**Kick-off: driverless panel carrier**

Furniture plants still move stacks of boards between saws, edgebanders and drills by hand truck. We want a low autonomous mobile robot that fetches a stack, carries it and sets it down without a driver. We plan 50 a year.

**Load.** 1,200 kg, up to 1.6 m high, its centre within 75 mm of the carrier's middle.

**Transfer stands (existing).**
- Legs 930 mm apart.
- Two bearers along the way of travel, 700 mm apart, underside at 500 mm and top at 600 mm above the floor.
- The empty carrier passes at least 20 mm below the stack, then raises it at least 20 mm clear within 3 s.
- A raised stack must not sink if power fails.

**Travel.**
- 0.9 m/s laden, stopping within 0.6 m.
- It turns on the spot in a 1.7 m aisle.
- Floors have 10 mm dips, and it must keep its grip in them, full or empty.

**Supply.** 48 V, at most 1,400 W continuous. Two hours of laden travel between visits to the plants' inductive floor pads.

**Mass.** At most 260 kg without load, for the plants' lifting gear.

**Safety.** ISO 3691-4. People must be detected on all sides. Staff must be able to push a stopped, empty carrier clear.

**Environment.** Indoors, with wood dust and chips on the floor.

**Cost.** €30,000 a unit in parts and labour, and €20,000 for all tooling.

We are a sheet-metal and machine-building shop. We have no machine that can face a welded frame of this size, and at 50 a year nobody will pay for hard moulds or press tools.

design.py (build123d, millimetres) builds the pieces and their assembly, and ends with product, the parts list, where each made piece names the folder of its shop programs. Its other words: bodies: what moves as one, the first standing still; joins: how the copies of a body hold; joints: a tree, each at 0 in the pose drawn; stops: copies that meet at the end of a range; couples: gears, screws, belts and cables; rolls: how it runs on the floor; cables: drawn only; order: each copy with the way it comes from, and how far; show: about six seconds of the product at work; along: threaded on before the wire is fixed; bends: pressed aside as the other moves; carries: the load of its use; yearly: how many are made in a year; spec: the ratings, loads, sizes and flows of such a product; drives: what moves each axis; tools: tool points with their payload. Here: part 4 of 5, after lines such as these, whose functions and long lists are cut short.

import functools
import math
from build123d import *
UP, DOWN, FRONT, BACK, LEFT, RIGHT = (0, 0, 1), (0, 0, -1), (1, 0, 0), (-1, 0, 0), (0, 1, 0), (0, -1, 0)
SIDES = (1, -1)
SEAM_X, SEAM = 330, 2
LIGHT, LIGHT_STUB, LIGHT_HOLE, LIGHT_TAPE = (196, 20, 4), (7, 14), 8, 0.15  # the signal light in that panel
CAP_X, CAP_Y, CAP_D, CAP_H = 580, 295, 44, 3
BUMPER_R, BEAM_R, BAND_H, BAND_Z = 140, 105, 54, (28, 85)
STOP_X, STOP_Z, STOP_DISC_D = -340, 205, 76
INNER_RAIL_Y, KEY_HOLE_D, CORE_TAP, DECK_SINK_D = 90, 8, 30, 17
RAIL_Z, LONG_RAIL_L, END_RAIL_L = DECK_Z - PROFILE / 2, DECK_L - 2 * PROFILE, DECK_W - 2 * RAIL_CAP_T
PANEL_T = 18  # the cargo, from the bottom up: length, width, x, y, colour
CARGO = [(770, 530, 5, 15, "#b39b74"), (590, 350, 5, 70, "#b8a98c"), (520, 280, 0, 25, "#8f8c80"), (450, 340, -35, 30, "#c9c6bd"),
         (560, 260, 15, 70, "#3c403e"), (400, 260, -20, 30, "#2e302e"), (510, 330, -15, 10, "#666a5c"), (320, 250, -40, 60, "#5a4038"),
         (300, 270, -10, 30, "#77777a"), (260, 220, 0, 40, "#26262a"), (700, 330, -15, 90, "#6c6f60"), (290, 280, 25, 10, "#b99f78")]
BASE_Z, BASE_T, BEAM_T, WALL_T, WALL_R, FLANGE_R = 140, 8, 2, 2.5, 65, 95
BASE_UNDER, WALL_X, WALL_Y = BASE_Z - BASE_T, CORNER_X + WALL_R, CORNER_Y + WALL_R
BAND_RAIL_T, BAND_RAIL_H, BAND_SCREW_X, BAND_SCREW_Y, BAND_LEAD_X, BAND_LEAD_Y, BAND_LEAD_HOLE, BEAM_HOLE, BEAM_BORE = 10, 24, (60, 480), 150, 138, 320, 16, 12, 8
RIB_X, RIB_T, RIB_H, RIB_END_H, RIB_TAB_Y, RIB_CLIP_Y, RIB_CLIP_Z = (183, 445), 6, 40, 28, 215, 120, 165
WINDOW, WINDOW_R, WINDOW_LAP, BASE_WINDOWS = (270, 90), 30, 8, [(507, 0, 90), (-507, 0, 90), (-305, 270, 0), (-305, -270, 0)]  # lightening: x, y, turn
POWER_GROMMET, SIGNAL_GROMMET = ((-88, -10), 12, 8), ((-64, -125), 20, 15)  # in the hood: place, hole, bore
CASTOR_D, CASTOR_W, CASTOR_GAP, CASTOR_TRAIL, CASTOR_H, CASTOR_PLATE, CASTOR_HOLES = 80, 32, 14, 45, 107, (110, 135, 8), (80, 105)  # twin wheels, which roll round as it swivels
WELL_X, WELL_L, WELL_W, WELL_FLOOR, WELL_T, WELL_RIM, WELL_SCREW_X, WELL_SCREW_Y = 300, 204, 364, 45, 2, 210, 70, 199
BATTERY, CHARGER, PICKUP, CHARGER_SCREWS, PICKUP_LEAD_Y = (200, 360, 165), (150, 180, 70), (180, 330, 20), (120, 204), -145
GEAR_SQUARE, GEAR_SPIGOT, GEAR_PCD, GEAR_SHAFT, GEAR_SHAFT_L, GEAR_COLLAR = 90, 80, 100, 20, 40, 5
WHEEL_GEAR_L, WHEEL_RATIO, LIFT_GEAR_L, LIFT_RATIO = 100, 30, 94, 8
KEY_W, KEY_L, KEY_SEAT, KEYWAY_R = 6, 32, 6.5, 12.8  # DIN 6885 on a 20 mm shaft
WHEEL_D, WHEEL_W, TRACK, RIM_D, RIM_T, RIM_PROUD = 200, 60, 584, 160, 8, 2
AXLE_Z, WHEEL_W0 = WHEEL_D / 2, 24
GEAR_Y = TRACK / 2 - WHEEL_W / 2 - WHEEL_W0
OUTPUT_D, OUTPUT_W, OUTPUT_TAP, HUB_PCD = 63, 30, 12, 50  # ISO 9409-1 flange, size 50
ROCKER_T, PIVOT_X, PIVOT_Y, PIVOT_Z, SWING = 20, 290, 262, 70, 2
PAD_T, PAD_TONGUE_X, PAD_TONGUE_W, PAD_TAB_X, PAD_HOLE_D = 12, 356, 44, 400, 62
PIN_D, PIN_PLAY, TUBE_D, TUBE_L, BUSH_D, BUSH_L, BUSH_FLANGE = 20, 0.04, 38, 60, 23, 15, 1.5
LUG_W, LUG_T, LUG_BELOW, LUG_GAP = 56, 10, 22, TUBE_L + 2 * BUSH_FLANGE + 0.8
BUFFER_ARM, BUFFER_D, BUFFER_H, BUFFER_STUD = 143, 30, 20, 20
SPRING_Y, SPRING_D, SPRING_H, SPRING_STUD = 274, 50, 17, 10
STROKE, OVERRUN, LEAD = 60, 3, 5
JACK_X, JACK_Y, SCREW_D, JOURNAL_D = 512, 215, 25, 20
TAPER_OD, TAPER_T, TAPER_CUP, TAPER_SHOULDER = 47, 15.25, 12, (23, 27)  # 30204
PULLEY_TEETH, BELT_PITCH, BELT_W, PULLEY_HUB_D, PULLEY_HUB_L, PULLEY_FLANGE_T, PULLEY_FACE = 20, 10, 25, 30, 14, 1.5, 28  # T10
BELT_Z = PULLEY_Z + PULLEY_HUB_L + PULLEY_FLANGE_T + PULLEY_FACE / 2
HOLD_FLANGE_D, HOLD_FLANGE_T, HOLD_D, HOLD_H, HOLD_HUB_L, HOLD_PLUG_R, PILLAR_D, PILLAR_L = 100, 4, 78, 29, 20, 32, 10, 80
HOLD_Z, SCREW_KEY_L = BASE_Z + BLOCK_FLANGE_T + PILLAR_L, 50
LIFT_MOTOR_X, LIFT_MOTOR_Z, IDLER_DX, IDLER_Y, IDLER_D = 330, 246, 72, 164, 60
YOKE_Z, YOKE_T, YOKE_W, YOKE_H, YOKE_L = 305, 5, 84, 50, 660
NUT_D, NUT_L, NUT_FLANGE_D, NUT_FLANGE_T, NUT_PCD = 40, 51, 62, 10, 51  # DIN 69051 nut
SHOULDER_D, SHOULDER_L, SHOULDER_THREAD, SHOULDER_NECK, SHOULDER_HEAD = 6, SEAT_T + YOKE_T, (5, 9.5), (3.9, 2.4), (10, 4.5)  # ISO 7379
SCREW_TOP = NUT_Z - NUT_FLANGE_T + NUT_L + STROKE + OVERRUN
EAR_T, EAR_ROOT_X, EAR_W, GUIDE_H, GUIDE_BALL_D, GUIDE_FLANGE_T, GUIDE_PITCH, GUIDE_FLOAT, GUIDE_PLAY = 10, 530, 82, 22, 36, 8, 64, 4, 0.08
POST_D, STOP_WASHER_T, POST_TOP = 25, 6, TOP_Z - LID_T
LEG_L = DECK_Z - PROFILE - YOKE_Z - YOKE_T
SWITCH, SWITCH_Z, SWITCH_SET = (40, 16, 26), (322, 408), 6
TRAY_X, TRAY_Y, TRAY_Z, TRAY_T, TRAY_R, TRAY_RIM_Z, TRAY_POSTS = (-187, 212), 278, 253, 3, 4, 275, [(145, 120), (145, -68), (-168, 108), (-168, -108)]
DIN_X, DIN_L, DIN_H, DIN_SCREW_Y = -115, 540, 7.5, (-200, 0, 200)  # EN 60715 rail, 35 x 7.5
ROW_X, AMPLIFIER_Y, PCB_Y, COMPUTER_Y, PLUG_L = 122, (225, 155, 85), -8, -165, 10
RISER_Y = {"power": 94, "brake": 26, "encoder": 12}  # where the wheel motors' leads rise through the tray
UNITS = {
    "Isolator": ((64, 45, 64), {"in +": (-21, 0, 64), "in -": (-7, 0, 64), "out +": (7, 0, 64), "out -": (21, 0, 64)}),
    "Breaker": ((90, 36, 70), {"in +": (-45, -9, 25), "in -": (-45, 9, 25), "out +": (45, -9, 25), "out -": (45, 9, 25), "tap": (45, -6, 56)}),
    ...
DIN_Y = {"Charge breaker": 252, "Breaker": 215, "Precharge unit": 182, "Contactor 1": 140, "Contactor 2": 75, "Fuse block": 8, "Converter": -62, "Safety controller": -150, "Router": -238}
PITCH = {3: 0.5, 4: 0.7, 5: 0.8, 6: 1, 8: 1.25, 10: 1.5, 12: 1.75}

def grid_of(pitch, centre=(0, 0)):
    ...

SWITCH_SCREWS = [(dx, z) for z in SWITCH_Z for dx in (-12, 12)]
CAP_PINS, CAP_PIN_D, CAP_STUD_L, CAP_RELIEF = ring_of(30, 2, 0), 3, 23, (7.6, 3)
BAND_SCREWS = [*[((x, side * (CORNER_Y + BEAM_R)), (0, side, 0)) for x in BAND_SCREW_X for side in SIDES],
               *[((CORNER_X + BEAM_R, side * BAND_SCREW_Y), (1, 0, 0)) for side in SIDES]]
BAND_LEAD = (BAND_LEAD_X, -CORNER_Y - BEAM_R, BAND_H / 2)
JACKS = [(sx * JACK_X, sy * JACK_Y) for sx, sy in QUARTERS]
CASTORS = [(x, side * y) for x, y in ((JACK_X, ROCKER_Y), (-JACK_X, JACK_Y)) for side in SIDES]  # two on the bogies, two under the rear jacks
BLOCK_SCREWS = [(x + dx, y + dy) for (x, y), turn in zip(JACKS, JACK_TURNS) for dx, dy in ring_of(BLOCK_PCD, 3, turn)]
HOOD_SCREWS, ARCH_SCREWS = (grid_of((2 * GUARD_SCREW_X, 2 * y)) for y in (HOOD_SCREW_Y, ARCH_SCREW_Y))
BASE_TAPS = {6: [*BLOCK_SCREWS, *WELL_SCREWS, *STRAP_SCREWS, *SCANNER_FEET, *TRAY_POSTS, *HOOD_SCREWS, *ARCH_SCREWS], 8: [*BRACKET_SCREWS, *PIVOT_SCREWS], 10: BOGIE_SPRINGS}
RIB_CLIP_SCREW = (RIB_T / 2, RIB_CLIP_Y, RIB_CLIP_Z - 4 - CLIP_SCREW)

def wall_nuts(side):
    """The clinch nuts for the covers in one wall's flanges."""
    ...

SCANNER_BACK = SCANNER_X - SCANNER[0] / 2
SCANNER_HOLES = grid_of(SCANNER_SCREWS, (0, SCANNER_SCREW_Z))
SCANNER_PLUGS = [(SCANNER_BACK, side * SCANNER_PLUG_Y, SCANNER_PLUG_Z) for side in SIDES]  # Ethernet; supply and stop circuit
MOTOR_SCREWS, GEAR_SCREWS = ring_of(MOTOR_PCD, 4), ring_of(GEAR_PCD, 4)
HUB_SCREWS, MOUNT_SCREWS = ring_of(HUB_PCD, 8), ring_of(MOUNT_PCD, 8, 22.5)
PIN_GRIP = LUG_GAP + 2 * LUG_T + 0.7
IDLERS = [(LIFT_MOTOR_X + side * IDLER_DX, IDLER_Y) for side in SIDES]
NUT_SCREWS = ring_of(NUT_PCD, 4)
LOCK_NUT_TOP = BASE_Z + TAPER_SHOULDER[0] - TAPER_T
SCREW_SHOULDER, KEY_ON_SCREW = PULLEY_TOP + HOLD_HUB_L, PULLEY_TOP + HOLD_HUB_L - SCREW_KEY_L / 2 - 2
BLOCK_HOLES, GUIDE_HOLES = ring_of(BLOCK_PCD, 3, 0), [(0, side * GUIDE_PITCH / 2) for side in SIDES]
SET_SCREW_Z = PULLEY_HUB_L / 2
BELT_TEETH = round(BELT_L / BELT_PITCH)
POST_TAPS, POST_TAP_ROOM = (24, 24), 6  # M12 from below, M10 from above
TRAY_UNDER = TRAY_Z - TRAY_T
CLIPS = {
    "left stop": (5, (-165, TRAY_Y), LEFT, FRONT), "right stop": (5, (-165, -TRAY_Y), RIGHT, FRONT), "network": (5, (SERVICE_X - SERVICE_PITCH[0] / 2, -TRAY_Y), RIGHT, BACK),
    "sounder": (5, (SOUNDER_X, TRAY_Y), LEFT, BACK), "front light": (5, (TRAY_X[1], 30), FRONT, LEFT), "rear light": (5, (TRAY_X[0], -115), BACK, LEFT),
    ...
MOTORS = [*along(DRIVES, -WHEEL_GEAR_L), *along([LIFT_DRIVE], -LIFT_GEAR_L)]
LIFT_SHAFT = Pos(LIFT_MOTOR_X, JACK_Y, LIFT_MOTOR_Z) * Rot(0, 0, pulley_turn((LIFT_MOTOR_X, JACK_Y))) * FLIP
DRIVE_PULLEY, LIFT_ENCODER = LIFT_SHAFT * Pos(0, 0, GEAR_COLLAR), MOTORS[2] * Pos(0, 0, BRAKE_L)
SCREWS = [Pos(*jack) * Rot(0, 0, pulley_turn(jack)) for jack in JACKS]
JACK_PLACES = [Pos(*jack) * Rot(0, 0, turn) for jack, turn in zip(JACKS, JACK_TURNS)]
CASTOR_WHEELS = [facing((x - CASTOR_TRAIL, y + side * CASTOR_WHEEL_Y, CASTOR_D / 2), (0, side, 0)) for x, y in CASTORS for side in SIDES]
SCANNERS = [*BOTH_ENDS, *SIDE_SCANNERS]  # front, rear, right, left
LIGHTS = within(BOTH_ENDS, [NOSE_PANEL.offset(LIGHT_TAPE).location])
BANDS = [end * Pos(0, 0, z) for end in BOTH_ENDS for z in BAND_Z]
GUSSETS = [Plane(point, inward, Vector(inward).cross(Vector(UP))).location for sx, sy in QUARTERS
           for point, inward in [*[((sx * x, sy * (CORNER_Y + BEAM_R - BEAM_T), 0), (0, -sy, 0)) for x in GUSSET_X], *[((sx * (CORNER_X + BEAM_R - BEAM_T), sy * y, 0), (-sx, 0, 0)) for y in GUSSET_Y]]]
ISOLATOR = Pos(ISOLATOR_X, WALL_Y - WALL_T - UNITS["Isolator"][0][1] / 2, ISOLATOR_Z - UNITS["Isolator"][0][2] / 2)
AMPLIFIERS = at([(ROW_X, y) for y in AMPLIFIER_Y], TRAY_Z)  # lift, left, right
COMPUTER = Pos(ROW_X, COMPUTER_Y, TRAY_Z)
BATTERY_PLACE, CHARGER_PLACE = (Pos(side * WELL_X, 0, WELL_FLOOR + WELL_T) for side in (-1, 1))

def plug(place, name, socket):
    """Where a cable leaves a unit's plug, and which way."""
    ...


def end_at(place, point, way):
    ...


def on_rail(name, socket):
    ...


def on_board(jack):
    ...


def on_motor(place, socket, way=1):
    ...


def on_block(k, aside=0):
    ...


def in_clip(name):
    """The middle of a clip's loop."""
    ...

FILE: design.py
def lead(d, finish, start, steps, end, first="frame"):
    """A cable from plug to plug. Each step names the coordinates that change up to its next bend; the last bend lies in line with the far plug."""
    corners = [start[0]]
    for step in steps:
        corners.append(Vector(*[step.get(axis, value) for axis, value in zip("xyz", corners[-1])]))
    corners += [end[0] + end[1] * (corners[-1] - end[0]).dot(end[1]), end[0]]
    corners = [p for p, q in zip(corners, [None, *corners]) if q is None or (p - q).length > 0.01]
    through = [(start[0], start[1])]
    for before, corner, after in zip(corners, corners[1:], corners[2:]):
        way_in, way_out = (corner - before).normalized(), (after - corner).normalized()
        reach = 3.5 * d * math.tan(math.radians(way_in.get_angle(way_out)) / 2)
        through += [(corner - way_in * reach, way_in), (corner + way_out * reach, way_out)]
    through.append((end[0], -end[1]))
    through = [pair for pair, last in zip(through, [None, *through]) if last is None or (pair[0] - last[0]).length > 0.5]
    return {"d": d, "finish": finish, "through": [[first if k == 0 else "frame", [round(v, 2) for v in point], [round(v, 3) for v in way]] for k, (point, way) in enumerate(through)]}


def harness():
    red, black, orange, green, grey, yellow, violet = (f"{colour} rubber" for colour in ("red", "black", "orange", "green", "grey", "yellow", "#6a3fa0"))
    amplifier = [functools.partial(plug, place, "Amplifier") for place in AMPLIFIERS]
    battery, charger, computer, isolator = (functools.partial(plug, *unit) for unit in ((BATTERY_PLACE, "Battery"), (CHARGER_PLACE, "Charger"), (COMPUTER, "Computer"), (ISOLATOR, "Isolator")))
    safety = functools.partial(on_rail, "Safety controller")
    scan, scanner = ([end_at(place, (x - 15, y, z), BACK) for place in SCANNERS] for x, y, z in SCANNER_PLUGS)
    terminal_z, under_rim = on_rail("Breaker", "in +")[0].Z, 240

    def rise(name, z):
        """The steps to a clip on the tray's front or rear rim, and up through it."""
        return [dict(x=in_clip(name).X), dict(z=z)]

    cables = [
        # 48 V, 16 mm2 single cores
        *[lead(8, colour, battery(pole), [dict(z=terminal_z)], isolator(f"in {pole}")) for colour, pole in ((red, "+"), (black, "-"))],
        *[lead(8, colour, isolator(f"out {pole}"), [dict(z=terminal_z)], on_rail("Breaker", f"in {pole}")) for colour, pole in ((red, "+"), (black, "-"))],
        lead(8, red, on_rail("Breaker", "out +"), [dict(x=-30)], on_rail("Contactor 1", "front")),
        lead(8, red, on_rail("Contactor 1", "back"), [dict(x=-202)], on_rail("Contactor 2", "back")),
        lead(8, red, on_rail("Contactor 2", "front"), [dict(x=-30)], on_rail("Fuse block", "+")),
        lead(8, black, on_rail("Breaker", "out -"), [dict(x=-18)], on_rail("Fuse block", "-")),
        # 48 V, thin single cores: 6 mm2 from the charge breaker to the pack's charge port, 1.5 mm2 to the precharge unit
        *[lead(5, colour, battery(f"charge {pole}"), [dict(z=on_rail("Charge breaker", pole)[0].Z)], on_rail("Charge breaker", pole)) for colour, pole in ((red, "+"), (black, "-"))],
        *[lead(4, red, on_rail("Precharge unit", end), [dict(x=x)], on_rail("Contactor 1", f"{end} tap")) for end, x in (("front", -45), ("back", -185))],
        # 48 V, two cores
        *[lead(8, black, on_rail("Fuse block", way), [dict(x=x)], amplifier[k]("supply")) for k, (way, x) in enumerate((("1", -31), ("2", -21), ("3", -11)))],
        lead(6, black, on_rail("Breaker", "tap"), [dict(x=-37)], on_rail("Converter", "in")),
        lead(7, black, (Vector(WELL_X, PICKUP_LEAD_Y, WELL_FLOOR + 14), Vector(UP)), [dict(z=160)], charger("pick-up")),
        lead(8, black, charger("battery"), [dict(z=RIB_CLIP_Z), dict(x=in_clip("charger").X), dict(y=in_clip("charger").Y), dict(z=372)], on_rail("Charge breaker", "charger")),
        lead(6, black, on_block(6), [dict(y=-235), dict(x=charger("socket")[0].X)], charger("socket")),
        # 24 V
        lead(4, grey, on_rail("Converter", "safety"), [dict(x=-40)], safety("supply")),
        lead(5, grey, on_rail("Converter", "router"), [dict(x=-30)], on_rail("Router", "supply")),
        lead(5, grey, on_rail("Converter", "computer"), [dict(x=-10)], computer("supply")),
        lead(5, grey, on_rail("Converter", "board"), [dict(x=20)], on_board("supply")),
        lead(4, grey, on_rail("Converter", "amplifiers"), [dict(x=28)], amplifier[2]("logic in")),
        *[lead(4, grey, amplifier[k]("logic out"), [dict(x=28)], amplifier[k - 1]("logic in")) for k in (2, 1)],
        # stop circuit
        *[lead(4, yellow, safety(name), [dict(x=x)], on_rail(unit, "coil")) for name, x, unit in (("precharge", -32, "Precharge unit"), ("coil 1", -38, "Contactor 1"), ("coil 2", -44, "Contactor 2"))],
        *[lead(4, yellow, safety(name), [dict(x=x), dict(y=on_board(name)[0].Y)], on_board(name)) for name, x in (("brake feed 1", 27), ("brake feed 2", 21), ("release watch", 33))],
        *[lead(4, yellow, safety(f"amp {k + 1}"), [dict(x=x)], amplifier[k]("safe")) for k, x in enumerate((14, 20, 26))],
        *[lead(5, yellow, on_block(k), [dict(y=in_clip(name).Y), dict(x=in_clip(name).X), dict(z=392)], safety(name)) for k, name in enumerate(("left stop", "right stop"))],
        lead(5, yellow, on_block(3, -9), [dict(y=in_clip("reset").Y), dict(x=in_clip("reset").X, z=TRAY_Z), dict(z=404), dict(y=safety("reset")[0].Y)], safety("reset")),
        lead(6, yellow, scanner[0], rise("front scanner", 419), safety("front scanner")),
        lead(6, yellow, scanner[1], [dict(x=-440), dict(y=in_clip("rear scanner").Y), *rise("rear scanner", 400)], safety("rear scanner")),
        *[lead(6, yellow, scanner[k], [dict(y=side * (TRAY_Y + 6)), dict(z=z)], safety(name)) for k, side, z, name in ((2, -1, 400, "right scanner"), (3, 1, 434, "left scanner"))],
        # scan data
        lead(5, green, scan[0], [dict(x=520), dict(x=480, z=222), dict(x=400, y=in_clip("front scan").Y), *rise("front scan", on_rail("Router", "front scan")[0].Z), dict(x=-5, y=on_rail("Router", "front scan")[0].Y)], on_rail("Router", "front scan")),
        lead(5, green, scan[1], [dict(x=-530), dict(x=-330, y=in_clip("rear scan").Y, z=232), *rise("rear scan", on_rail("Router", "rear scan")[0].Z)], on_rail("Router", "rear scan")),
        lead(5, green, scan[2], [dict(y=-TRAY_Y - 6), dict(z=on_rail("Router", "right scan")[0].Z)], on_rail("Router", "right scan")),
        lead(5, green, scan[3], [dict(y=TRAY_Y + 6), dict(z=297), dict(y=TRAY_Y - 30), dict(z=TRAY_Z + 3), dict(y=on_rail("Router", "left scan")[0].Y), dict(x=-5), dict(x=-40, z=on_rail("Router", "left scan")[0].Z)], on_rail("Router", "left scan")),
        # commands and network
        lead(5, green, computer("network"), [dict(x=-10)], on_rail("Router", "computer")),
        lead(5, green, safety("network"), [dict(z=400)], on_rail("Router", "safety")),
        lead(5, green, on_block(5), [dict(y=in_clip("network").Y), dict(z=392), dict(y=on_rail("Router", "service")[0].Y)], on_rail("Router", "service")),
        lead(4, violet, computer("board"), [dict(x=24), dict(y=-64), dict(x=68)], on_board("computer")),
        lead(4, violet, on_board("bus"), [dict(z=amplifier[2]("bus in")[0].Z), dict(x=28)], amplifier[2]("bus in")),
        *[lead(4, violet, amplifier[k]("bus out"), [dict(x=28)], amplifier[k - 1]("bus in")) for k in (2, 1)],
        lead(5, violet, battery("data"), [dict(z=under_rim), *rise("battery data", 440)], computer("battery")),
        lead(5, violet, charger("data"), [dict(z=under_rim), *rise("charger data", 345)], computer("charger")),
        # buttons and signals
        lead(4, grey, on_block(2, 2), [dict(y=in_clip("key").Y), dict(z=345)], on_board("key")),
        lead(4, grey, on_block(2, -2), [dict(y=in_clip("key").Y), dict(z=386), dict(y=DIN_Y["Converter"])], on_rail("Converter", "remote")),
        *[lead(4, grey, on_block(4, shift), [dict(y=in_clip("release").Y), dict(z=330 + 1.5 * shift), dict(x=x), dict(y=-75)], on_board(jack)) for jack, shift, x in (("release 1", -2, ROW_X), ("release 2", 2, 188))],
        lead(5, grey, on_block(7), [dict(y=in_clip("sounder").Y), dict(z=356), dict(y=190), dict(x=196), dict(y=20)], on_board("sounder")),
    ]
    for place, end, name, z in zip(LIGHTS, SIDES, ("front light", "rear light"), (310, 442)):  # they come down outside the yoke
        start, y = end_at(place, (0, 0, -LIGHT_STUB[1]), DOWN), in_clip(name).Y
        knee = start[0] + start[1] * 25
        cables.append(lead(5, grey, start, [dict(x=knee.X, z=knee.Z), dict(x=end * 590, y=end * 70, z=330), dict(z=under_rim), dict(x=end * 460), dict(y=y), *rise(name, z)], on_board(name)))
    for k, (place, z) in enumerate(zip(JACK_PLACES, (366, 394, 410, 428)), 1):
        start, name = end_at(place, (-HOLD_PLUG_R, 0, HOLD_Z + HOLD_H + PLUG_L), UP), f"screw brake {k}"
        steps = [dict(z=start[0].Z + 18), dict(x=math.copysign(445, start[0].X), y=in_clip(name).Y), dict(z=under_rim), *rise(name, z), *[dict(x=on_board(name)[0].X)] * (k == 2)]
        cables.append(lead(5, grey, start, steps, on_board(name)))
    for k, band in enumerate(BANDS):
        side, clip, shift = SIDES[k // 2], in_clip(("front edges", "rear edges")[k // 2]), (-2, 2)[k % 2]
        steps = [dict(y=-side * (BAND_LEAD_Y + shift)), dict(z=230 + shift), dict(y=clip.Y - side * shift), dict(z=421 + shift)]
        cables.append(lead(4, yellow, end_at(band, BAND_LEAD, LEFT), steps, safety(f"edge {k + 1}")))
    for z, shift, jack in zip(SWITCH_Z, (-2, 2), ("lower", "upper")):  # they pass under the tie
        start, clip = (Vector(SEAM_X - SWITCH[0] / 2, SWITCH[1] / 2 - WALL_Y, z), Vector(BACK)), in_clip("limits")
        steps = [dict(x=275 - shift), dict(z=244 - shift), dict(y=clip.Y + shift), dict(x=clip.X), dict(z=345 - shift), dict(x=on_board(jack)[0].X)]
        cables.append(lead(4, grey, start, steps, on_board(jack)))
    # Under the hood the wheel motors' leads lie in a long bend, which takes up the rockers' travel.
    (power_x, power_y), (signal_x, signal_y) = POWER_GROMMET[0], SIGNAL_GROMMET[0]
    for k, (side, name) in enumerate(zip(SIDES, ("left", "right"))):
        motor_end, brake_end = amplifier[k + 1]("motor"), on_board(f"{name} brake")
        for d, finish, socket, way, hood, x, above, end in ((8, orange, "power", 1, (power_x, power_y), 0, [dict(z=394 + 14 * k), dict(x=motor_end[0].X)], motor_end),
                                                            (4, grey, "brake", 1, (signal_x - 5, signal_y), 5, [dict(z=368 + 6 * k), dict(x=brake_end[0].X, y=0)], brake_end),
                                                            (5, green, "encoder", 1, (signal_x, signal_y), 4, [dict(z=380)], amplifier[k + 1]("encoder")),
                                                            (5, yellow, "encoder", -1, (signal_x + 5, signal_y), 4, [dict(z=392)], safety(f"{name} encoder"))):
            turn = side * way
            steps = [dict(x=turn * hood[0]), dict(y=turn * hood[1]), dict(z=214 + 6 * (socket == "brake") - 6 * (way < 0)), dict(x=-turn * x, y=side * RISER_Y[socket]), *above]
            cables.append(lead(d, finish, on_motor(MOTORS[k], socket, way), steps, end, f"{name} rocker"))
    cables += [
        lead(8, orange, on_motor(MOTORS[2], "power"), [dict(y=155), dict(x=215), dict(z=430)], amplifier[0]("motor")),
        lead(5, green, on_motor(LIFT_ENCODER, "encoder"), [dict(y=140), dict(x=amplifier[0]("encoder")[0].X)], amplifier[0]("encoder")),
    ]
    return cables


# ---------------------------------------------------------------- the product

def n(name, *numbers):
    """Copies by their numbers."""
    return [f"{name}-{k}" for k in numbers]


def span(name, last, first=1):
    return n(name, *range(first, last + 1))


def share(name, each, k):
    """The copies that belong to the k-th of several like assemblies."""
    return span(name, each * k, each * (k - 1) + 1)


def thread(d, start, way, length, male=False, pitch=None):
    return {"male": male, "d": d, "pitch": pitch or PITCH[d], "from": list(start), "to": list(Vector(start) + Vector(way) * length)}


def taps(d, points, z, length):
    """Tapped holes that run down from z."""
    return [thread(d, (x, y, z), DOWN, length) for x, y in points]


def made(name, material, finish, **more):
    return {name: {"folder": name.lower().replace(" ", "_"), "material": material, "finish": finish, **more}}


def bought(name, sold_as, material=None, finish=None, grams=None, **more):
    known = {key: value for key, value in (("material", material), ("finish", finish), ("grams", grams)) if value}
    return {name: {"bought": sold_as, **known, **more}}


def put(copies, way=UP, travel=400):
    return {"put": [copies] if isinstance(copies, str) else copies, "from": list(way), "travel": travel}


def group(name, *steps):
    return {"group": name, "steps": list(steps)}


STEEL, STRONG_STEEL, SHAFT_STEEL, HARD_SHAFT = "mild steel S235", "structural steel S355", "steel C45", "hardened shaft steel"
ALUMINIUM, SHEET_ALUMINIUM, EXTRUDED = "aluminium 6061-T6", "aluminium 5052-H32", "aluminium 6063-T6"
WHITE, BLACK, ZINC = "#e9e3d2 paint", "#1c1c1e paint", "zinc steel"
LIFT_SERVO = "brushless servo motor 48 V 600 W 3000 rpm, 80 mm flange, short frame, with two-channel safety encoder"
SERVO = f"{LIFT_SERVO} and 24 V 3.2 N m holding brake"
WHEEL_GEARBOX = f"planetary gearbox 90 with ISO 9409-1 output flange on taper roller bearings behind a rotary shaft seal, two stages, {WHEEL_RATIO}:1, 160 N m peak, 4 kN radial"
LIFT_GEARBOX = f"planetary gearbox 80, one stage, {LIFT_RATIO}:1"
BALL_SCREW = f"ball screw and nut 25 x 5 with wipers, thread {SCREW_TOP - SCREW_SHOULDER:.0f} long, 16.9 kN, ends machined and flange tapped to order"
CASTOR = "twin-wheel swivel castor for driverless trucks, top plate 135 x 110, two crowned polyurethane wheels 80 x 32, trail 45, 107 high, 600 kg"
SCREW_BRAKE = "flat spring-applied brake 5 N m, 24 V 10 W, bore 20 with keyway"
GUIDE = "self-aligning two-bolt flange bearing with a dry plastic ball, bore 25, holes 64 apart"
EDGE = "safety switching edge 54 x 35 on aluminium rail, 8.2 kOhm, made up to a U"
STOP = "emergency stop operator 22 mm, 30 mm head, twist release"
IDLER = "belt idler roller 60 x 30 with sealed ball bearings, bore 10"
CLIP_SIZES = {"Small clip": 5, "Middle clip": 6, "Large clip": 8}
BARREL = [thread(22, (0, 0, 0), DOWN, 13, True, 1.5)]


def core_taps(length):
    return [thread(10, (0, 0, 0), UP, CORE_TAP), thread(10, (0, 0, length), DOWN, CORE_TAP)]


def motor_taps(length):
    return [thread(5, (x, y, -length), UP, 12) for x, y in MOTOR_SCREWS]


PIECES = {
    **made("Base plate", STRONG_STEEL, BLACK, threads=[tap for d, points in BASE_TAPS.items() for tap in taps(d, points, BASE_Z, BASE_T)]),
    **made("Left wall", STEEL, BLACK),
    **made("Right wall", STEEL, BLACK),
    **made("Bumper beam", STEEL, BLACK),
    **made("Bumper gusset", STEEL, BLACK),
    **made("Post stay", STEEL, BLACK),
    **made("Cross rib", STRONG_STEEL, BLACK, threads=[thread(4, RIB_CLIP_SCREW, BACK, RIB_T)]),
    **made("Side bracket", STEEL, BLACK),
    **made("Castor riser", ALUMINIUM, "aluminium"),
    **made("Pivot plate", STEEL, BLACK),
    **made("Pivot lug", STEEL, BLACK, threads=[thread(5, (0, -LUG_BELOW, 0), LEFT, LUG_BELOW - PIN_D / 2)]),
    **made("Rocker", STRONG_STEEL, ZINC, threads=taps(5, [(x, AXLE_Z + z) for x, z in MOUNT_SCREWS], ROCKER_T / 2, ROCKER_T)),
    **made("Castor pad", STRONG_STEEL, ZINC, threads=taps(10, grid_of(CASTOR_HOLES, (JACK_X, 0)), PAD_T, PAD_T)),
    **made("Bush tube", STEEL, ZINC),
    **made("Pivot pin", SHAFT_STEEL, "blackened steel"),
    **made("Wheel hub", ALUMINIUM, "aluminium"),
    **made("Tyre", "rubber", "#b5651d rubber"),
    **made("Drive hood", SHEET_ALUMINIUM, "aluminium"),
    **made("Wheel arch", SHEET_ALUMINIUM, "aluminium"),
    **made("Window cover", SHEET_ALUMINIUM, "aluminium"),
    **made("Bearing block", ALUMINIUM, "aluminium"),
    **made("Nut seat", "rubber", "#b5651d rubber"),
    **made("Stop washer", STEEL, ZINC),
    **made("Pulley washer", STEEL, ZINC),
    **made("Guide post", HARD_SHAFT, "blackened steel", threads=[thread(12, (0, 0, BASE_Z), UP, POST_TAPS[0]), thread(10, (0, 0, POST_TOP), DOWN, POST_TAPS[1])]),
    **made("Motor bracket", STEEL, BLACK),
    **made("Yoke", STEEL, ZINC),
    **made("Tie", STEEL, ZINC),
    **made("Guide ear", STEEL, ZINC, threads=taps(6, GUIDE_HOLES, 0, EAR_T)),
    **made("Leg", EXTRUDED, "aluminium", threads=core_taps(LEG_L)),
    **made("Long rail", EXTRUDED, "aluminium", threads=core_taps(LONG_RAIL_L)),
    **made("End rail", EXTRUDED, "aluminium"),
    **made("Deck board", "plywood", "#33302e paint"),
    **made("Deck mat", "rubber", "#4c5058 rubber"),
    **made("Well", SHEET_ALUMINIUM, BLACK),
    **made("Battery strap", STEEL, BLACK),
    **made("Battery pad", "foam", "black foam"),
    **made("Scanner bracket", STEEL, BLACK),
    **made("Tray", SHEET_ALUMINIUM, "aluminium"),
    **made("Interface board", "FR4", "green"),
    **made("Service plate", SHEET_ALUMINIUM, "#dcdcdc paint"),
    **made("Corner cover left", "ABS", WHITE),
    **made("Corner cover right", "ABS", WHITE),
    **made("Nose", "ABS", WHITE),
    **made("Cover rib", "ABS", "black plastic"),
    **made("Recess cheek", "ABS", WHITE),
    **made("Nose floor", "ABS", "black plastic"),
    **made("Side cover", "ABS", WHITE),
    **made("End lid", "ABS", WHITE),
    **made("Middle lid", "ABS", WHITE),
    **made("Lid bow", SHEET_ALUMINIUM, "aluminium"),
    **made("Post cap", "acetal (POM)", "black plastic", threads=[thread(10, (0, 0, -CAP_RELIEF[1]), DOWN, CAP_STUD_L - CAP_RELIEF[1], True)]),
    **bought("Safety edge", EDGE, "rubber EPDM", "#151516 rubber", 1100),
    **bought("Safety edge rail", EDGE, EXTRUDED, "aluminium", 600, threads=[thread(5, (*point, BAND_H / 2), way, BAND_RAIL_T) for point, way in BAND_SCREWS]),
    **bought("Castor plate", CASTOR, STEEL, ZINC, 1150),
    **bought("Castor fork", CASTOR, STEEL, ZINC, 850),
    **bought("Castor wheel", CASTOR, "polyurethane on aluminium", "#b5651d plastic", 400),
    **bought("Buffer", "rubber stop buffer 30 x 20, one M8 stud 20 long", "rubber", "black rubber", 32, threads=[thread(8, (0, 0, 0), UP, BUFFER_STUD, True)]),
    **bought("Bogie spring", "polyurethane stop buffer 50 x 17, 90 Shore A, one M10 stud 10 long", "rubber", "black rubber", 80, threads=[thread(10, (0, 0, 0), UP, SPRING_STUD, True)]),
    **bought("Diamond dowel", "diamond locating dowel pin 8 x 16, shank p6, head 6 long, land 1.2, hardened and ground", "hardened steel", "bright steel", 5.2),
    **bought("Bush", "flanged composite bush 20 x 23 x 16.5, flange 30", "mild steel strip with sintered bronze and PTFE lining", "bronze", 16),
    **bought("Pin circlip", "shaft circlip DIN 471 20 x 1.2, groove 19 x 1.3", "spring steel", "blackened steel", 1.3),
    **bought("Wheel bearing inner ring", WHEEL_GEARBOX, "bearing steel 100Cr6", "bright steel", 110),
    **bought("Wheel bearing outer ring", WHEEL_GEARBOX, "bearing steel 100Cr6", "bright steel", 70),
    **bought("Axle seal", WHEEL_GEARBOX, "rubber", "black rubber", 27),
    **bought("Block seal", "rotary shaft seal 30 x 47 x 7, type A, nbr", "rubber", "black rubber", 15),
    **bought("Block cap", "bore sealing cap 47 x 7, nbr on a steel cup", "rubber", "black rubber", 20),
    **bought("Wheel gearbox", WHEEL_GEARBOX, "steel", "#2b2d30 paint", 2250, threads=motor_taps(WHEEL_GEAR_L)),
    **bought("Wheel gearbox sun", WHEEL_GEARBOX, "hardened steel", "bright steel", 210),
    **bought("Wheel gearbox carrier", WHEEL_GEARBOX, "hardened steel", "bright steel", 1450, threads=taps(6, HUB_SCREWS, OUTPUT_W, OUTPUT_TAP)),
    **bought("Lift gearbox", LIFT_GEARBOX, "steel", "#2b2d30 paint", 1600, threads=taps(8, GEAR_SCREWS, 0, 12) + motor_taps(LIFT_GEAR_L)),
    **bought("Lift gearbox sun", LIFT_GEARBOX, "hardened steel", "bright steel", 210),
    **bought("Lift gearbox carrier", LIFT_GEARBOX, "hardened steel", "bright steel", 800, threads=taps(6, [(0, 0)], GEAR_SHAFT_L, 18)),
    **bought("Key", f"parallel key DIN6885 A 6 x 6 x {KEY_L}, steel C45", "steel C45", "bright steel", 8.7),
    **bought("Screw key", f"parallel key DIN6885 A 6 x 6 x {SCREW_KEY_L}, steel C45", "steel C45", "bright steel", 13.8),
    **bought("Motor case", SERVO, "aluminium", "black paint", 600),
    **bought("Motor stator", SERVO, "electrical steel and copper", "copper", 900),
    **bought("Motor rotor", SERVO, "steel and magnets", "bright steel", 520),
    **bought("Motor brake", SERVO, "steel", ZINC, 600),
    **bought("Brake disc", SERVO, "steel with linings", "dark grey plastic", 60),
    **bought("Motor encoder", SERVO, "aluminium", "red paint", 50),
    **bought("Encoder disc", SERVO, "steel", "bright steel", 15),
    **bought("Lift motor case", LIFT_SERVO, "aluminium", "black paint", 600),
    **bought("Lift motor stator", LIFT_SERVO, "electrical steel and copper", "copper", 900),
    **bought("Lift motor rotor", LIFT_SERVO, "steel and magnets", "bright steel", 500),
    **bought("Lift encoder", LIFT_SERVO, "aluminium", "red paint", 50),

    **bought("Lift encoder disc", LIFT_SERVO, "steel", "bright steel", 15),
    **bought("Screw brake", SCREW_BRAKE, "steel", ZINC, 720),
    **bought("Screw brake hub", SCREW_BRAKE, "steel with linings", "dark grey plastic", 110),
    **bought("Brake pillar", f"steel spacer tube {PILLAR_D} x 6.4 x {PILLAR_L}", "steel", ZINC, 29),
    **bought("Guide bearing", GUIDE, "aluminium", "aluminium", 62),
    **bought("Guide ball", GUIDE, "acetal (POM)", "#d9c877 plastic", 11),
    **bought("Guide washer", "hardened clamping washer DIN 6340 M6, 17 x 3", "hardened steel", "blackened steel", 4.6),
    **bought("Taper bearing cup", "taper roller bearing 30204, 20 x 47 x 15.25", "bearing steel 100Cr6", "bright steel", 40),
    **bought("Taper bearing cone", "taper roller bearing 30204, 20 x 47 x 15.25", "bearing steel 100Cr6", "bright steel", 80),
    **bought("Lock nut", "self-locking bearing nut KM4, M20 x 1", "steel", "blackened steel", 20, threads=[thread(20, (0, 0, 0), DOWN, 6, pitch=1)]),
    **bought("Ball screw", BALL_SCREW, "bearing steel", "bright steel", 860, threads=[thread(20, (0, 0, LOCK_NUT_TOP - 8), UP, 9, True, 1), thread(8, (0, 0, SCREW_TOP), DOWN, 18)]),
    **bought("Ball nut", BALL_SCREW, "bearing steel", "grey steel", 395, threads=taps(SHOULDER_THREAD[0], NUT_SCREWS, 0, NUT_FLANGE_T)),
    **bought("Nut screw", f"shoulder screw {SHOULDER_D} x {SHOULDER_L}, M5, ISO 7379, 12.9", "alloy steel 12.9", "blackened steel", 6,
             threads=[thread(SHOULDER_THREAD[0], (0, 0, -SHOULDER_NECK[1]), DOWN, SHOULDER_THREAD[1] - SHOULDER_NECK[1], True)]),
    **bought("Pulley", "timing pulley T10, 20 teeth, 25 mm belt, bore 20, keyway", "steel", "bright steel", 590),
    **bought("Drive pulley", "timing pulley T10, 20 teeth, 25 mm belt, bore 20, keyway and set screw", "steel", "bright steel", 590,
             threads=[thread(4, (0, PULLEY_HUB_D / 2, SET_SCREW_Z), RIGHT, 5)]),
    **bought("Idler sleeve", IDLER, "steel", ZINC, 90),
    **bought("Idler roller", IDLER, "aluminium", "aluminium", 220),
    **bought("Belt", f"endless timing belt T10, 25 wide, steel cords, {BELT_TEETH * BELT_PITCH} long, {BELT_TEETH} teeth", "rubber", "black rubber", 380, flexible=True),
    **bought("Rail cap", "end cap for profile 45 x 45, barbed peg", "PA6", "#a9a9a4 plastic", 7),
    **bought("Slot nut", "T-slot nut for profile, slot 10, M6, drop-in, steel", STEEL, ZINC, 19, threads=[thread(6, (0, 0, 1.8), DOWN, 9.3)]),
    **bought("Battery", "LiFePO4 battery pack 48 V 40 Ah 120 A, with 100 A fuse, charge port fused at 30 A, management and protection board, thermistors, shunt, CAN port and two handles", "aluminium", "#24477a paint", 18000),
    **bought("Charger", "on-board charger for inductive pick-up, 48 V 20 A, with CAN port", "aluminium", "aluminium", 2200),
    **bought("Charging pick-up", "inductive charging pick-up coil 1 kW, potted", "PA6", "black plastic", 2300, threads=taps(5, grid_of(CHARGER_SCREWS), 0, 14)),
    **bought("Laser scanner", "safety laser scanner 24 V 6 W, 270 degrees, 5 m, with contour data to 30 m by Ethernet", "aluminium", "#202022 paint", 800, threads=[thread(5, (SCANNER_BACK, y, z), FRONT, 10) for y, z in SCANNER_HOLES]),
    **bought("Tray post", "male-female hexagon pillar M6 x 110, 13 across flats", "steel", ZINC, 120, threads=[thread(6, (0, 0, 0), DOWN, 10, True), thread(6, (0, 0, TRAY_UNDER - BASE_Z), DOWN, 14)]),
    **bought("Cable bushing", f"nylon snap bushing for a 16 mm hole, bore 13, {BASE_T} mm panel", "PA6", "black plastic", 1, flexible=True),
    **bought("Beam grommet", f"rubber grommet for a {BEAM_HOLE} mm hole, {BEAM_HOLE} x {BEAM_BORE}, {BEAM_T} mm panel", "rubber", "black rubber", 1, flexible=True),
    **{name: {"bought": f"nylon P-clip {d} mm, 10 wide, M4, black", "material": "PA6", "finish": "black plastic", "grams": 0.7, "flexible": True} for name, d in CLIP_SIZES.items()},
    **bought("Tray grommet", "rubber grommet for a 30 mm hole, 30 x 24, 3 mm panel", "rubber", "black rubber", 4, flexible=True),
    **bought("Power grommet", "rubber grommet for a 12 mm hole, 12 x 8, 1.5 mm panel", "rubber", "black rubber", 1, flexible=True),
    **bought("Signal grommet", "rubber grommet for a 20 mm hole, 20 x 15, 1.5 mm panel", "rubber", "black rubber", 2, flexible=True),
    **bought("Mounting rail", f"top-hat rail EN 60715 35 x 7.5, {DIN_L} long", "steel", ZINC, 180),
    **bought("Breaker", "DC circuit breaker, two poles, 80 A, with a fused 10 A tap", "PA6", "light grey plastic", 280),
    **bought("Charge breaker", "DC circuit breaker, two poles, 25 A", "PA6", "light grey plastic", 230),
    **bought("Precharge unit", "precharge unit 48 V: 10 Ohm 50 W resistor behind a 24 V relay", "PA6", "dark grey plastic", 140),
    **bought("Isolator", "battery isolator switch, two poles, 60 V DC 100 A, for a 22 mm handle", "PA6", "grey plastic", 260,
             threads=[thread(22, (0, UNITS["Isolator"][0][1] / 2, UNITS["Isolator"][0][2] / 2), RIGHT, 12, pitch=1.5)]),
    **bought("Isolator handle", "isolator handle 22 mm, takes a padlock when off", "PA6", "#a01c14 plastic", 60, threads=BARREL),
    **bought("Sounder", "panel sounder 22 mm, 24 V 0.5 W, 85 dB", "PA6", "black plastic", 20, threads=BARREL),
    **bought("Signal light", "LED signal bar 24 V 3 W, red, amber and green, opal lens, self-adhesive", "polycarbonate", "#c4bfb2 plastic", 25),
    **bought("Contactor", "DC contactor 100 A, 24 V coil with suppressor, mirror contact", "PA6", "dark grey plastic", 450),
    **bought("Fuse block", "distribution block with three slow 20 A fuses", "PA6", "light grey plastic", 260),
    **bought("Converter", "DC-DC converter 48 V to 24 V 240 W, isolated, five fused outputs, four of them switched by a remote input", "PA6", "#8a9096 plastic", 600),
    **bought("Safety controller", "two-channel safety controller 24 V 5 W, with delayed outputs, coding pins for its plugs and a speed monitor for two encoders", "PA6", "yellow plastic", 550),
    **bought("Router", "industrial wireless router 24 V 8 W, with eight Ethernet ports", "PA6", "#3a4a5a plastic", 480),
    **bought("Servo amplifier", "servo amplifier 48 V, 20 A, 50 A peak, 24 V logic supply, RS-485, safe torque off", "aluminium", "#30343a paint", 550),
    **bought("Computer", "fanless industrial computer 24 V 30 W, with inertial unit and two CAN ports", "aluminium", "aluminium", 1500),
    **bought("Stop disc", "yellow legend disc for a 22 mm stop button", "PA6", "#c9a227 plastic", 5),
    **bought("Emergency stop body", STOP, "PA6", "black plastic", 14, threads=BARREL),
    **bought("Emergency stop head", STOP, "PA6", "#a01c14 plastic", 10),
    **bought("Key switch", "key switch operator 22 mm, two positions, 24 V", "zinc", "chrome", 60, threads=BARREL),
    **bought("Push button", "push button operator 22 mm, flush, 24 V", "PA6", "black plastic", 18, threads=BARREL),
    **bought("Release switch", "key switch operator 22 mm, spring return, key free only at rest, 24 V", "PA6", "black plastic", 36, threads=BARREL),
    **bought("Network socket", "RJ45 panel socket 22 mm with dust cap", "PA6", "black plastic", 18, threads=BARREL),
    **bought("Charging socket", "keyed two-pole panel socket 22 mm, 60 V 10 A, with dust cap", "PA6", "black plastic", 22, threads=BARREL),
    **bought("Contact block", "fixing ring and terminal block for a 22 mm device, two circuits", "PA6", "grey plastic", 32, threads=[thread(22, (0, 0, 0), DOWN, 12, pitch=1.5)]),
    **bought("Limit switch", "inductive proximity switch 24 V, flat, 8 mm range", "PBT-GF30", "#e07b1a plastic", 35, threads=[thread(4, (x, 0, 0), LEFT, 9) for x, _ in SWITCH_SCREWS[:2]]),
    **bought("Lid screw", "ISO7380 M5x10", finish=WHITE),
    # Each screw that has no locking nut goes in with medium thread locker, unless it enters or clamps plastic
    **{name: {"bought": size} for name, size in {
        "Edge screw": "ISO7380 M5x10", "Scanner screw": "ISO7380 M5x10", "Cover screw": "ISO7380 M5x10", "Bow screw": "ISO7380 M5x10",
        "Tray screw": "ISO7380 M4x8", "Switch screw": "ISO7380 M4x10", "Clip screw": "ISO7380 M4x10", "Clip washer": "ISO7089 M4",
        "Rail screw": "ISO7380 M10x30", "Board screw": "ISO10642 M6x25", "Set screw": "ISO4026 M4x5", "Pin screw": "ISO4026 M5x10",
        "Castor bolt": "ISO4017 M10x55", "Pad screw": "ISO4017 M10x20", "Idler bolt": "ISO4017 M10x70", "Idler washer": "ISO7089 M10",
        "Castor nut": "ISO7040 M10", "Idler nut": "ISO7040 M10", "Buffer nut": "ISO7040 M8", "Pivot dowel": "ISO2338 8x16", "Pivot screw": "ISO4762 M8x20", "Guide screw": "ISO4762 M6x20", "Pulley screw": "ISO4762 M6x30",
        "Circuit board screw": "ISO4762 M3x8", "Motor screw": "ISO4762 M5x16", "Charger screw": "ISO4762 M5x16", "Frame screw": "ISO4762 M6x10", "Block screw": "ISO4762 M6x100",
        "Guard screw": "ISO4762 M6x10", "Bracket screw": "ISO4762 M8x16", "Hub screw": "ISO4762 M6x16", "Washer screw": "ISO4762 M8x20", "Drive screw": "ISO4762 M5x20",
        "Leg screw": "ISO4762 M10x30", "Deck screw": "ISO4762 M10x55", "Post screw": "ISO4762 M12x25", "Tray nut": "CLINCH M4", "Bow nut": "CLINCH M5", "Wall nut": "CLINCH M5", "Stand-off": "STANDOFF M3x10"}.items()},
    **{f"Cargo panel {letter}": {"bought": f"faced chipboard panel {long} x {wide} x {PANEL_T}", "material": "MDF", "finish": f"{colour} paint", "grams": round(long * wide * PANEL_T * 0.00065), "prop": True}
       for letter, (long, wide, _, _, colour) in zip("ABCDEFGHIJKL", CARGO)},
}
STACK = [f"{name}-1" for name in PIECES if name.startswith("Cargo")]
WHEEL_SIDES = list(zip((1, 2), ("left", "right"), SIDES))
FOUR = (1, 2, 3, 4)


def motor(k):
    return [f"{name}-{k}" for name in ("Motor case", "Motor stator", "Motor brake", "Motor encoder")]


def rotor(k):
    return [f"{name}-{k}" for name in ("Motor rotor", "Brake disc", "Encoder disc")]


LIFT_MOTOR, LIFT_ROTOR = ["Lift motor case-1", "Lift motor stator-1", "Lift encoder-1"], ["Lift motor rotor-1", "Lift encoder disc-1"]


def castor(k):
    return [f"Castor plate-{k}", f"Castor fork-{k}", *share("Castor wheel", 2, k)]


def wheel_gearbox(k):
    return [*[f"{name}-{k}" for name in ("Wheel gearbox", "Wheel gearbox sun", "Wheel gearbox carrier", "Axle seal")], *share("Wheel bearing inner ring", 2, k), *share("Wheel bearing outer ring", 2, k)]


def taper(k):
    return [f"Taper bearing cup-{k}", f"Taper bearing cone-{k}"]


CLIP_COPIES = [copy for name, d in CLIP_SIZES.items() for copy in span(name, [size for size, *_ in CLIPS.values()].count(d) + (d == 8))]  # the last is the cross rib's
BODIES = {"frame": ["Base plate-1"]}
JOINTS, JOINS, COUPLES, STOPS_MET, ORDER = [], [], [], [], []

# Chassis: MIG welded in a jig; the holes for dowels and guide posts are then reamed in a second jig, and it is powder coated.
JOINS += [[piece, "Base plate-1", "weld"] for piece in ["Left wall-1", "Right wall-1", *span("Bumper beam", 2), *span("Cross rib", 2)]]
JOINS += [["Left wall-1", "Right wall-1", "weld"], ["Bumper beam-1", "Bumper beam-2", "weld"], *[[bushing, "Base plate-1", "snap"] for bushing in span("Cable bushing", 2)]]
JOINS += [[f"Bumper gusset-{k}", piece, "weld"] for k, place in enumerate(GUSSETS, 1) for piece in ("Base plate-1", f"Bumper beam-{1 + (place.position.X < 0)}")]
ORDER += [put("Base plate-1"), put(span("Cross rib", 2)), put(span("Bumper gusset", len(GUSSETS)), DOWN), put("Bumper beam-1", DOWN), put("Bumper beam-2", DOWN)]
for k, name, side in WHEEL_SIDES:
    sheet, nuts, bracket, stays = f"{name.title()} wall-1", share("Wall nut", len(wall_nuts(side)), k), f"Side bracket-{3 - k}", n("Post stay", k, 5 - k)
    JOINS += [*[[nut, sheet, "press"] for nut in nuts], *[[piece, sheet, "weld"] for piece in (bracket, *stays, *span("Cross rib", 2))]]
    ORDER += [group(f"{name} wall", put(sheet), put(nuts, DOWN), put(bracket, (0, -side, 0)), put(stays)), put(f"@{name} wall")]
ORDER.append(put(span("Cable bushing", 2)))
for k in FOUR:
    end = SIDES[k > 2]
    JOINS.append([f"Beam grommet-{k}", f"Bumper beam-{(k + 1) // 2}", "snap"])
    ORDER += [put([f"Safety edge-{k}", f"Safety edge rail-{k}"], (end, 0, 0), 720), put(f"Beam grommet-{k}", (0, end, 0), 30)]
    ORDER += [{"put": [screw], "path": [list(-Vector(way) * end * 45), [0, 0, -200]]} for screw, (_, way) in zip(share("Edge screw", len(BAND_SCREWS), k), BAND_SCREWS)]

# Castors
for k, (x, y), carrier in zip(FOUR, CASTORS, ("left rocker", "right rocker", "frame", "frame")):
    BODIES[f"castor fork {k}"] = [f"Castor fork-{k}"]
    JOINTS.append({"name": f"castor swivel {k}", "type": "hinge", "on": carrier, "moves": f"castor fork {k}", "at": [x, y, CASTOR_H - 14], "axis": UP})
    for wheel in (2 * k - 1, 2 * k):
        BODIES[f"castor wheel {wheel}"] = [f"Castor wheel-{wheel}"]
        JOINTS.append({"name": f"castor wheel {wheel}", "type": "hinge", "on": f"castor fork {k}", "moves": f"castor wheel {wheel}", "at": list(CASTOR_WHEELS[wheel - 1].position), "axis": LEFT})
ORDER += [put(span("Castor riser", 2), DOWN), put(castor(3), DOWN), put(castor(4), DOWN), put(span("Castor bolt", 8), DOWN), put(span("Castor nut", 8)), put(span("Buffer", 2), DOWN), put(span("Buffer nut", 2)), put(span("Bogie spring", 2), DOWN)]

# Bogies. Each is built on the bench with its fork, whose lugs are reamed in line after welding. For a new tyre it drops out with four screws.
for k, name, side in WHEEL_SIDES:
    out, inward, axle = (0, side, 0), (0, -side, 0), [0, side * TRACK / 2, AXLE_Z]
    bearings, bushes, lugs, dowels = (2 * k - 1, 2 * k), share("Bush", 2, k), share("Pivot lug", 2, k), [f"Pivot dowel-{k}", f"Diamond dowel-{k}"]
    BODIES |= {
        f"{name} rocker": [*[f"{piece}-{k}" for piece in ("Rocker", "Bush tube", "Castor pad", "Castor plate", "Axle seal", "Wheel gearbox")], *bushes, *motor(k),
                           *n("Wheel bearing outer ring", *bearings), *share("Drive screw", len(MOUNT_SCREWS), k), *share("Motor screw", 4, k), *share("Pad screw", 4, k)],
        f"{name} wheel": [*[f"{piece}-{k}" for piece in ("Tyre", "Wheel hub", "Wheel gearbox carrier")],
                          *n("Wheel bearing inner ring", *bearings), *share("Hub screw", len(HUB_SCREWS), k)],
        f"{name} rotor": [*rotor(k), f"Wheel gearbox sun-{k}"]}
    JOINTS += [{"name": f"{name} rocker", "type": "hinge", "on": "frame", "moves": f"{name} rocker", "at": [PIVOT_X, side * PIVOT_Y, PIVOT_Z], "axis": LEFT, "range": [-SWING, SWING]},
               {"name": f"{name} wheel", "type": "hinge", "on": f"{name} rocker", "moves": f"{name} wheel", "at": axle, "axis": LEFT},
               {"name": f"{name} rotor", "type": "hinge", "on": f"{name} rocker", "moves": f"{name} rotor", "at": [0, side * (GEAR_Y - WHEEL_GEAR_L), AXLE_Z], "axis": LEFT}]
    STOPS_MET += [{"joint": f"{name} rocker", "at": SWING, "between": [f"Rocker-{k}", f"Buffer-{k}"]}, {"joint": f"{name} rocker", "at": -SWING, "between": [f"Castor plate-{k}", f"Bogie spring-{k}"]}]
    COUPLES.append({"follows": f"{name} rotor", "drive": f"{name} wheel", "ratio": WHEEL_RATIO, "between": [f"Wheel gearbox sun-{k}", f"Wheel gearbox carrier-{k}"], "unit": True})
    JOINS += [[f"Bush tube-{k}", f"Rocker-{k}", "weld"], [f"Castor pad-{k}", f"Rocker-{k}", "weld"], *[[bush, f"Bush tube-{k}", "press"] for bush in bushes],
              *[[lug, f"Pivot plate-{k}", "weld"] for lug in lugs], *[[dowel, f"Pivot plate-{k}", "press"] for dowel in dowels],
              [f"Tyre-{k}", f"Wheel hub-{k}", "overmould"], [f"Pin circlip-{k}", f"Pivot pin-{k}", "snap"]]
    ORDER += [
        group(f"{name} tyred wheel", put(f"Wheel hub-{k}"), {"put": [f"Tyre-{k}"], "in_place": "poured"}),
        group(f"{name} fork", put(f"Pivot plate-{k}"), put(lugs, DOWN), put(dowels)),
        group(f"{name} bogie", put(f"Rocker-{k}"), put(f"Bush tube-{k}", out), put(f"Castor pad-{k}"), put(bushes[0], inward), put(bushes[1], out),
              put(wheel_gearbox(k), inward), put(share("Drive screw", len(MOUNT_SCREWS), k), inward, 25), put(motor(k) + rotor(k), inward), put(share("Motor screw", 4, k), inward),
              put(f"@{name} tyred wheel", out), put(share("Hub screw", len(HUB_SCREWS), k), out),
              put(castor(k), DOWN), put(share("Pad screw", 4, k), DOWN),
              put(f"@{name} fork"), put(f"Pivot pin-{k}", inward, PIN_GRIP + 6), put(f"Pin circlip-{k}", out, 10), put(f"Pin screw-{k}", DOWN)),
        put(f"@{name} bogie", DOWN), put(share("Pivot screw", 4, k), DOWN)]

# Battery, charger and scanners
JOINS.append(["Battery pad-1", "Battery strap-1", "glue"])
ORDER += [put(copy, FRONT, 30) for copy in (CLIP_COPIES[-1], f"Clip washer-{len(CLIP_COPIES)}", f"Clip screw-{len(CLIP_COPIES)}")]
ORDER += [group("charging well", put("Well-1"), put("Charging pick-up-1", DOWN), put("Charger-1"), put(span("Charger screw", 4))), put("@charging well"), put("Well-2"),
          put(span("Frame screw", 8)), put("Battery-1"), group("padded strap", put("Battery strap-1"), put("Battery pad-1", DOWN)), put("@padded strap"), put(n("Frame screw", 9, 10))]
for k, end in zip((1, 2), SIDES):
    ORDER += [group(f"scanner {k}", put(f"Scanner bracket-{k}"), put(f"Laser scanner-{k}", (end, 0, 0)), put(share("Scanner screw", 4, k), (-end, 0, 0))),
              {"put": [f"@scanner {k}"], "path": [[-end * 75, 0, 0], [0, 0, 200]]}]
ORDER.append(put(span("Frame screw", 14, 11)))
for k, side in zip((3, 4), (-1, 1)):
    ORDER += [put(f"Laser scanner-{k}", (0, side, 0)), put(share("Scanner screw", 4, k), (0, -side, 0), 30)]

# Dust guards. Each arch is lowered beside its scanner's plugs and slid out to the wall.
HOOD_GROMMETS = [*span("Power grommet", 2), *span("Signal grommet", 2)]
JOINS += [*[[cover, "Base plate-1", "glue"] for cover in span("Window cover", len(BASE_WINDOWS))], *[[grommet, "Drive hood-1", "snap"] for grommet in HOOD_GROMMETS]]
ORDER += [put(span("Window cover", len(BASE_WINDOWS))), *[{"put": [f"Wheel arch-{k}"], "path": [[0, -side * 20, 0], [0, 0, 300]]} for k, _, side in WHEEL_SIDES],
          group("hood", put("Drive hood-1"), put(HOOD_GROMMETS)), put("@hood"), put(span("Guard screw", len(HOOD_SCREWS + ARCH_SCREWS)))]

# Screw jacks
for k, (x, y), screw in zip(FOUR, JACKS, SCREWS):
    rings = (2 * k - 1, 2 * k)
    BODIES[f"lift screw {k}"] = [*[f"{piece}-{k}" for piece in ("Ball screw", "Screw key", "Screw brake hub", "Pulley", "Lock nut", "Stop washer", "Washer screw")], *n("Taper bearing cone", *rings)]
    JOINTS.append({"name": f"lift screw {k}", "type": "hinge", "on": "frame", "moves": f"lift screw {k}", "at": [x, y, BASE_Z + TAPER_SHOULDER[1]], "axis": UP})
    COUPLES.append({"follows": f"lift screw {k}", "drive": "lift", "ratio": -360 / LEAD, "between": [f"Ball screw-{k}", f"Ball nut-{k}"], "unit": True})
    JOINS += [[ring, f"Bearing block-{k}", "press"] for ring in (*n("Taper bearing cup", *rings), f"Block seal-{k}", f"Block cap-{k}")]
    ORDER += [group(f"spindle {k}", put([f"Ball screw-{k}", f"Ball nut-{k}"]), put(f"Screw key-{k}", end_at(screw, (0, 0, 0), FRONT)[1]),
                    put([f"Screw brake-{k}", f"Screw brake hub-{k}"], DOWN), put(f"Pulley-{k}", DOWN)),
              group(f"jack {k}", put(f"Bearing block-{k}"), put(taper(rings[0]), DOWN), put(taper(rings[1])), put(f"Block seal-{k}"), put(f"@spindle {k}"), put(f"Lock nut-{k}", DOWN), put(f"Block cap-{k}", DOWN),
                    put(f"Stop washer-{k}"), put(f"Washer screw-{k}")),
              put(f"@jack {k}")]

# Lift drive. The belt is laid over the brakes onto the pulleys, with the four nuts at one height; the brakes' pillars follow, and then the idlers tighten it.
BODIES |= {"lift pulley": ["Drive pulley-1", "Set screw-1", "Pulley washer-1", "Pulley screw-1", "Key-1", "Lift gearbox carrier-1"], "lift rotor": [*LIFT_ROTOR, "Lift gearbox sun-1"], **{f"idler {k}": [f"Idler roller-{k}"] for k in (1, 2)}}
JOINTS += [{"name": name, "type": "hinge", "on": "frame", "moves": name, "at": [*centre, z], "axis": UP}
           for name, centre, z in (("lift pulley", (LIFT_MOTOR_X, JACK_Y), LIFT_MOTOR_Z), ("lift rotor", (LIFT_MOTOR_X, JACK_Y), LIFT_MOTOR_Z + LIFT_GEAR_L),
                                   ("idler 1", IDLERS[0], BELT_Z), ("idler 2", IDLERS[1], BELT_Z))]
COUPLES += [*[{"follows": "lift pulley", "drive": f"lift screw {k}", "between": ["Drive pulley-1", f"Pulley-{k}"], "belt": "Belt-1"} for k in FOUR],
            {"follows": "lift rotor", "drive": "lift pulley", "ratio": LIFT_RATIO, "between": ["Lift gearbox sun-1", "Lift gearbox carrier-1"], "unit": True},
            *[{"follows": f"idler {k}", "drive": "lift pulley", "between": [f"Idler roller-{k}", "Drive pulley-1"], "belt": "Belt-1", "crossed": True} for k in (1, 2)]]
ORDER += [group("lift drive", put(["Lift gearbox-1", "Lift gearbox sun-1", "Lift gearbox carrier-1"]), put("Key-1", end_at(LIFT_SHAFT, (0, 0, 0), FRONT)[1]), put(LIFT_MOTOR + LIFT_ROTOR), put(share("Motor screw", 4, 3)),
                put("Motor bracket-1", DOWN), put(span("Bracket screw", 7, 4), DOWN), put("Drive pulley-1", DOWN), put("Set screw-1", end_at(DRIVE_PULLEY, (0, 0, 0), LEFT)[1], 8),
                put("Pulley washer-1", DOWN), put("Pulley screw-1", DOWN),
                *[put([f"Idler sleeve-{k}", f"Idler roller-{k}"], DOWN) for k in (1, 2)], put(span("Idler bolt", 2), DOWN), put(span("Idler washer", 2)), put(span("Idler nut", 2))),
          put("@lift drive"), put(span("Bracket screw", 3)), {"put": ["Belt-1"], "in_place": "wound"}]
for k, (x, y) in enumerate(BLOCK_SCREWS):  # each pillar is set down beside its flange's rim and slid in
    ORDER.append({"put": [f"Brake pillar-{k + 1}"], "path": [list((Vector(x, y) - Vector(JACKS[k // 3])).normalized() * 12), [0, 0, 300]]})
ORDER += [put(span("Block screw", len(BLOCK_SCREWS))), put(span("Guide post", 4)), put(span("Post screw", 4), DOWN)]

# Electrics
ON_RAIL = ["Charge breaker-1", "Breaker-1", "Precharge unit-1", *span("Contactor", 2), "Fuse block-1", "Converter-1", "Safety controller-1", "Router-1"]
OPERATORS = ["Key switch-1", "Push button-1", "Release switch-1", "Network socket-1", "Charging socket-1"]
CLIP_STEPS = [step for k, (clip, (_, _, out, _)) in enumerate(zip(CLIP_COPIES, CLIPS.values()), 1)
              for step in (put(f"Tray nut-{13 + k}", -Vector(out), 20), put(clip, out), put(f"Clip washer-{k}", out), put(f"Clip screw-{k}", out))]
JOINS += [*[[part, "Tray-1", "press"] for part in span("Tray nut", 13 + len(CLIPS)) + span("Stand-off", 4)], *[[grommet, "Tray-1", "snap"] for grommet in span("Tray grommet", 4)],
          *[[unit, "Mounting rail-1", "snap"] for unit in ON_RAIL]]
for k, name, side in WHEEL_SIDES:
    BODIES[f"{name} stop button"] = [f"Emergency stop head-{k}"]
    JOINTS.append({"name": f"{name} stop button", "type": "slide", "on": "frame", "moves": f"{name} stop button", "at": [STOP_X, side * (WALL_Y + 10), STOP_Z], "axis": [0, -side, 0], "range": [0, 5]})
    ORDER += [put(f"Stop disc-{k}", (0, side, 0)), put([f"Emergency stop body-{k}", f"Emergency stop head-{k}"], (0, side, 0)), put(f"Contact block-{k}", (0, -side, 0), 14)]
ORDER += [put("Service plate-1", RIGHT), put(OPERATORS, RIGHT), put(span("Contact block", 7, 3), LEFT, 14),
          put(["Sounder-1", "Isolator handle-1"], LEFT), put(["Contact block-8", "Isolator-1"], RIGHT, 14), put(span("Tray post", 4)),
          group("electrics", put("Tray-1"), put(span("Tray nut", 13), DOWN), put(span("Stand-off", 4), DOWN), put(span("Tray grommet", 4)), *CLIP_STEPS, put("Mounting rail-1"),
                put([*span("Servo amplifier", 3), "Computer-1"]), put(span("Tray screw", 13)), put(ON_RAIL), put("Interface board-1"), put(span("Circuit board screw", 4))),
          put("@electrics"), put(span("Frame screw", 18, 15))]

# Lift frame, covers and deck. The frame is set on the nuts' seats first; the guide bearings then slide down the posts, and are tightened where they lie.
BODIES["deck"] = [*span("Yoke", 2), *span("Tie", 2), *span("Guide ear", 4), *span("Guide bearing", 4), *span("Guide ball", 4), *span("Guide washer", 8), *span("Guide screw", 8),
                  *span("Ball nut", 4), *span("Nut seat", 4), *span("Nut screw", 16), *span("Leg", 4), *span("Leg screw", 4),
                  *span("Rail cap", 4), *span("Long rail", 4), *span("End rail", 2), *span("Rail screw", 8), *span("Deck screw", 4), *span("Slot nut", 6), *span("Board screw", 6), "Deck board-1", "Deck mat-1", *STACK]
JOINTS.append({"name": "lift", "type": "slide", "on": "frame", "moves": "deck", "at": [CAP_X, CAP_Y, YOKE_Z + GUIDE_H / 2], "axis": UP, "range": [-OVERRUN, STROKE + OVERRUN]})
STOPS_MET += [{"joint": "lift", "at": -OVERRUN, "between": ["Guide ear-1", "Post stay-1"]}, {"joint": "lift", "at": STROKE + OVERRUN, "between": ["Ball nut-1", "Stop washer-1"]}]
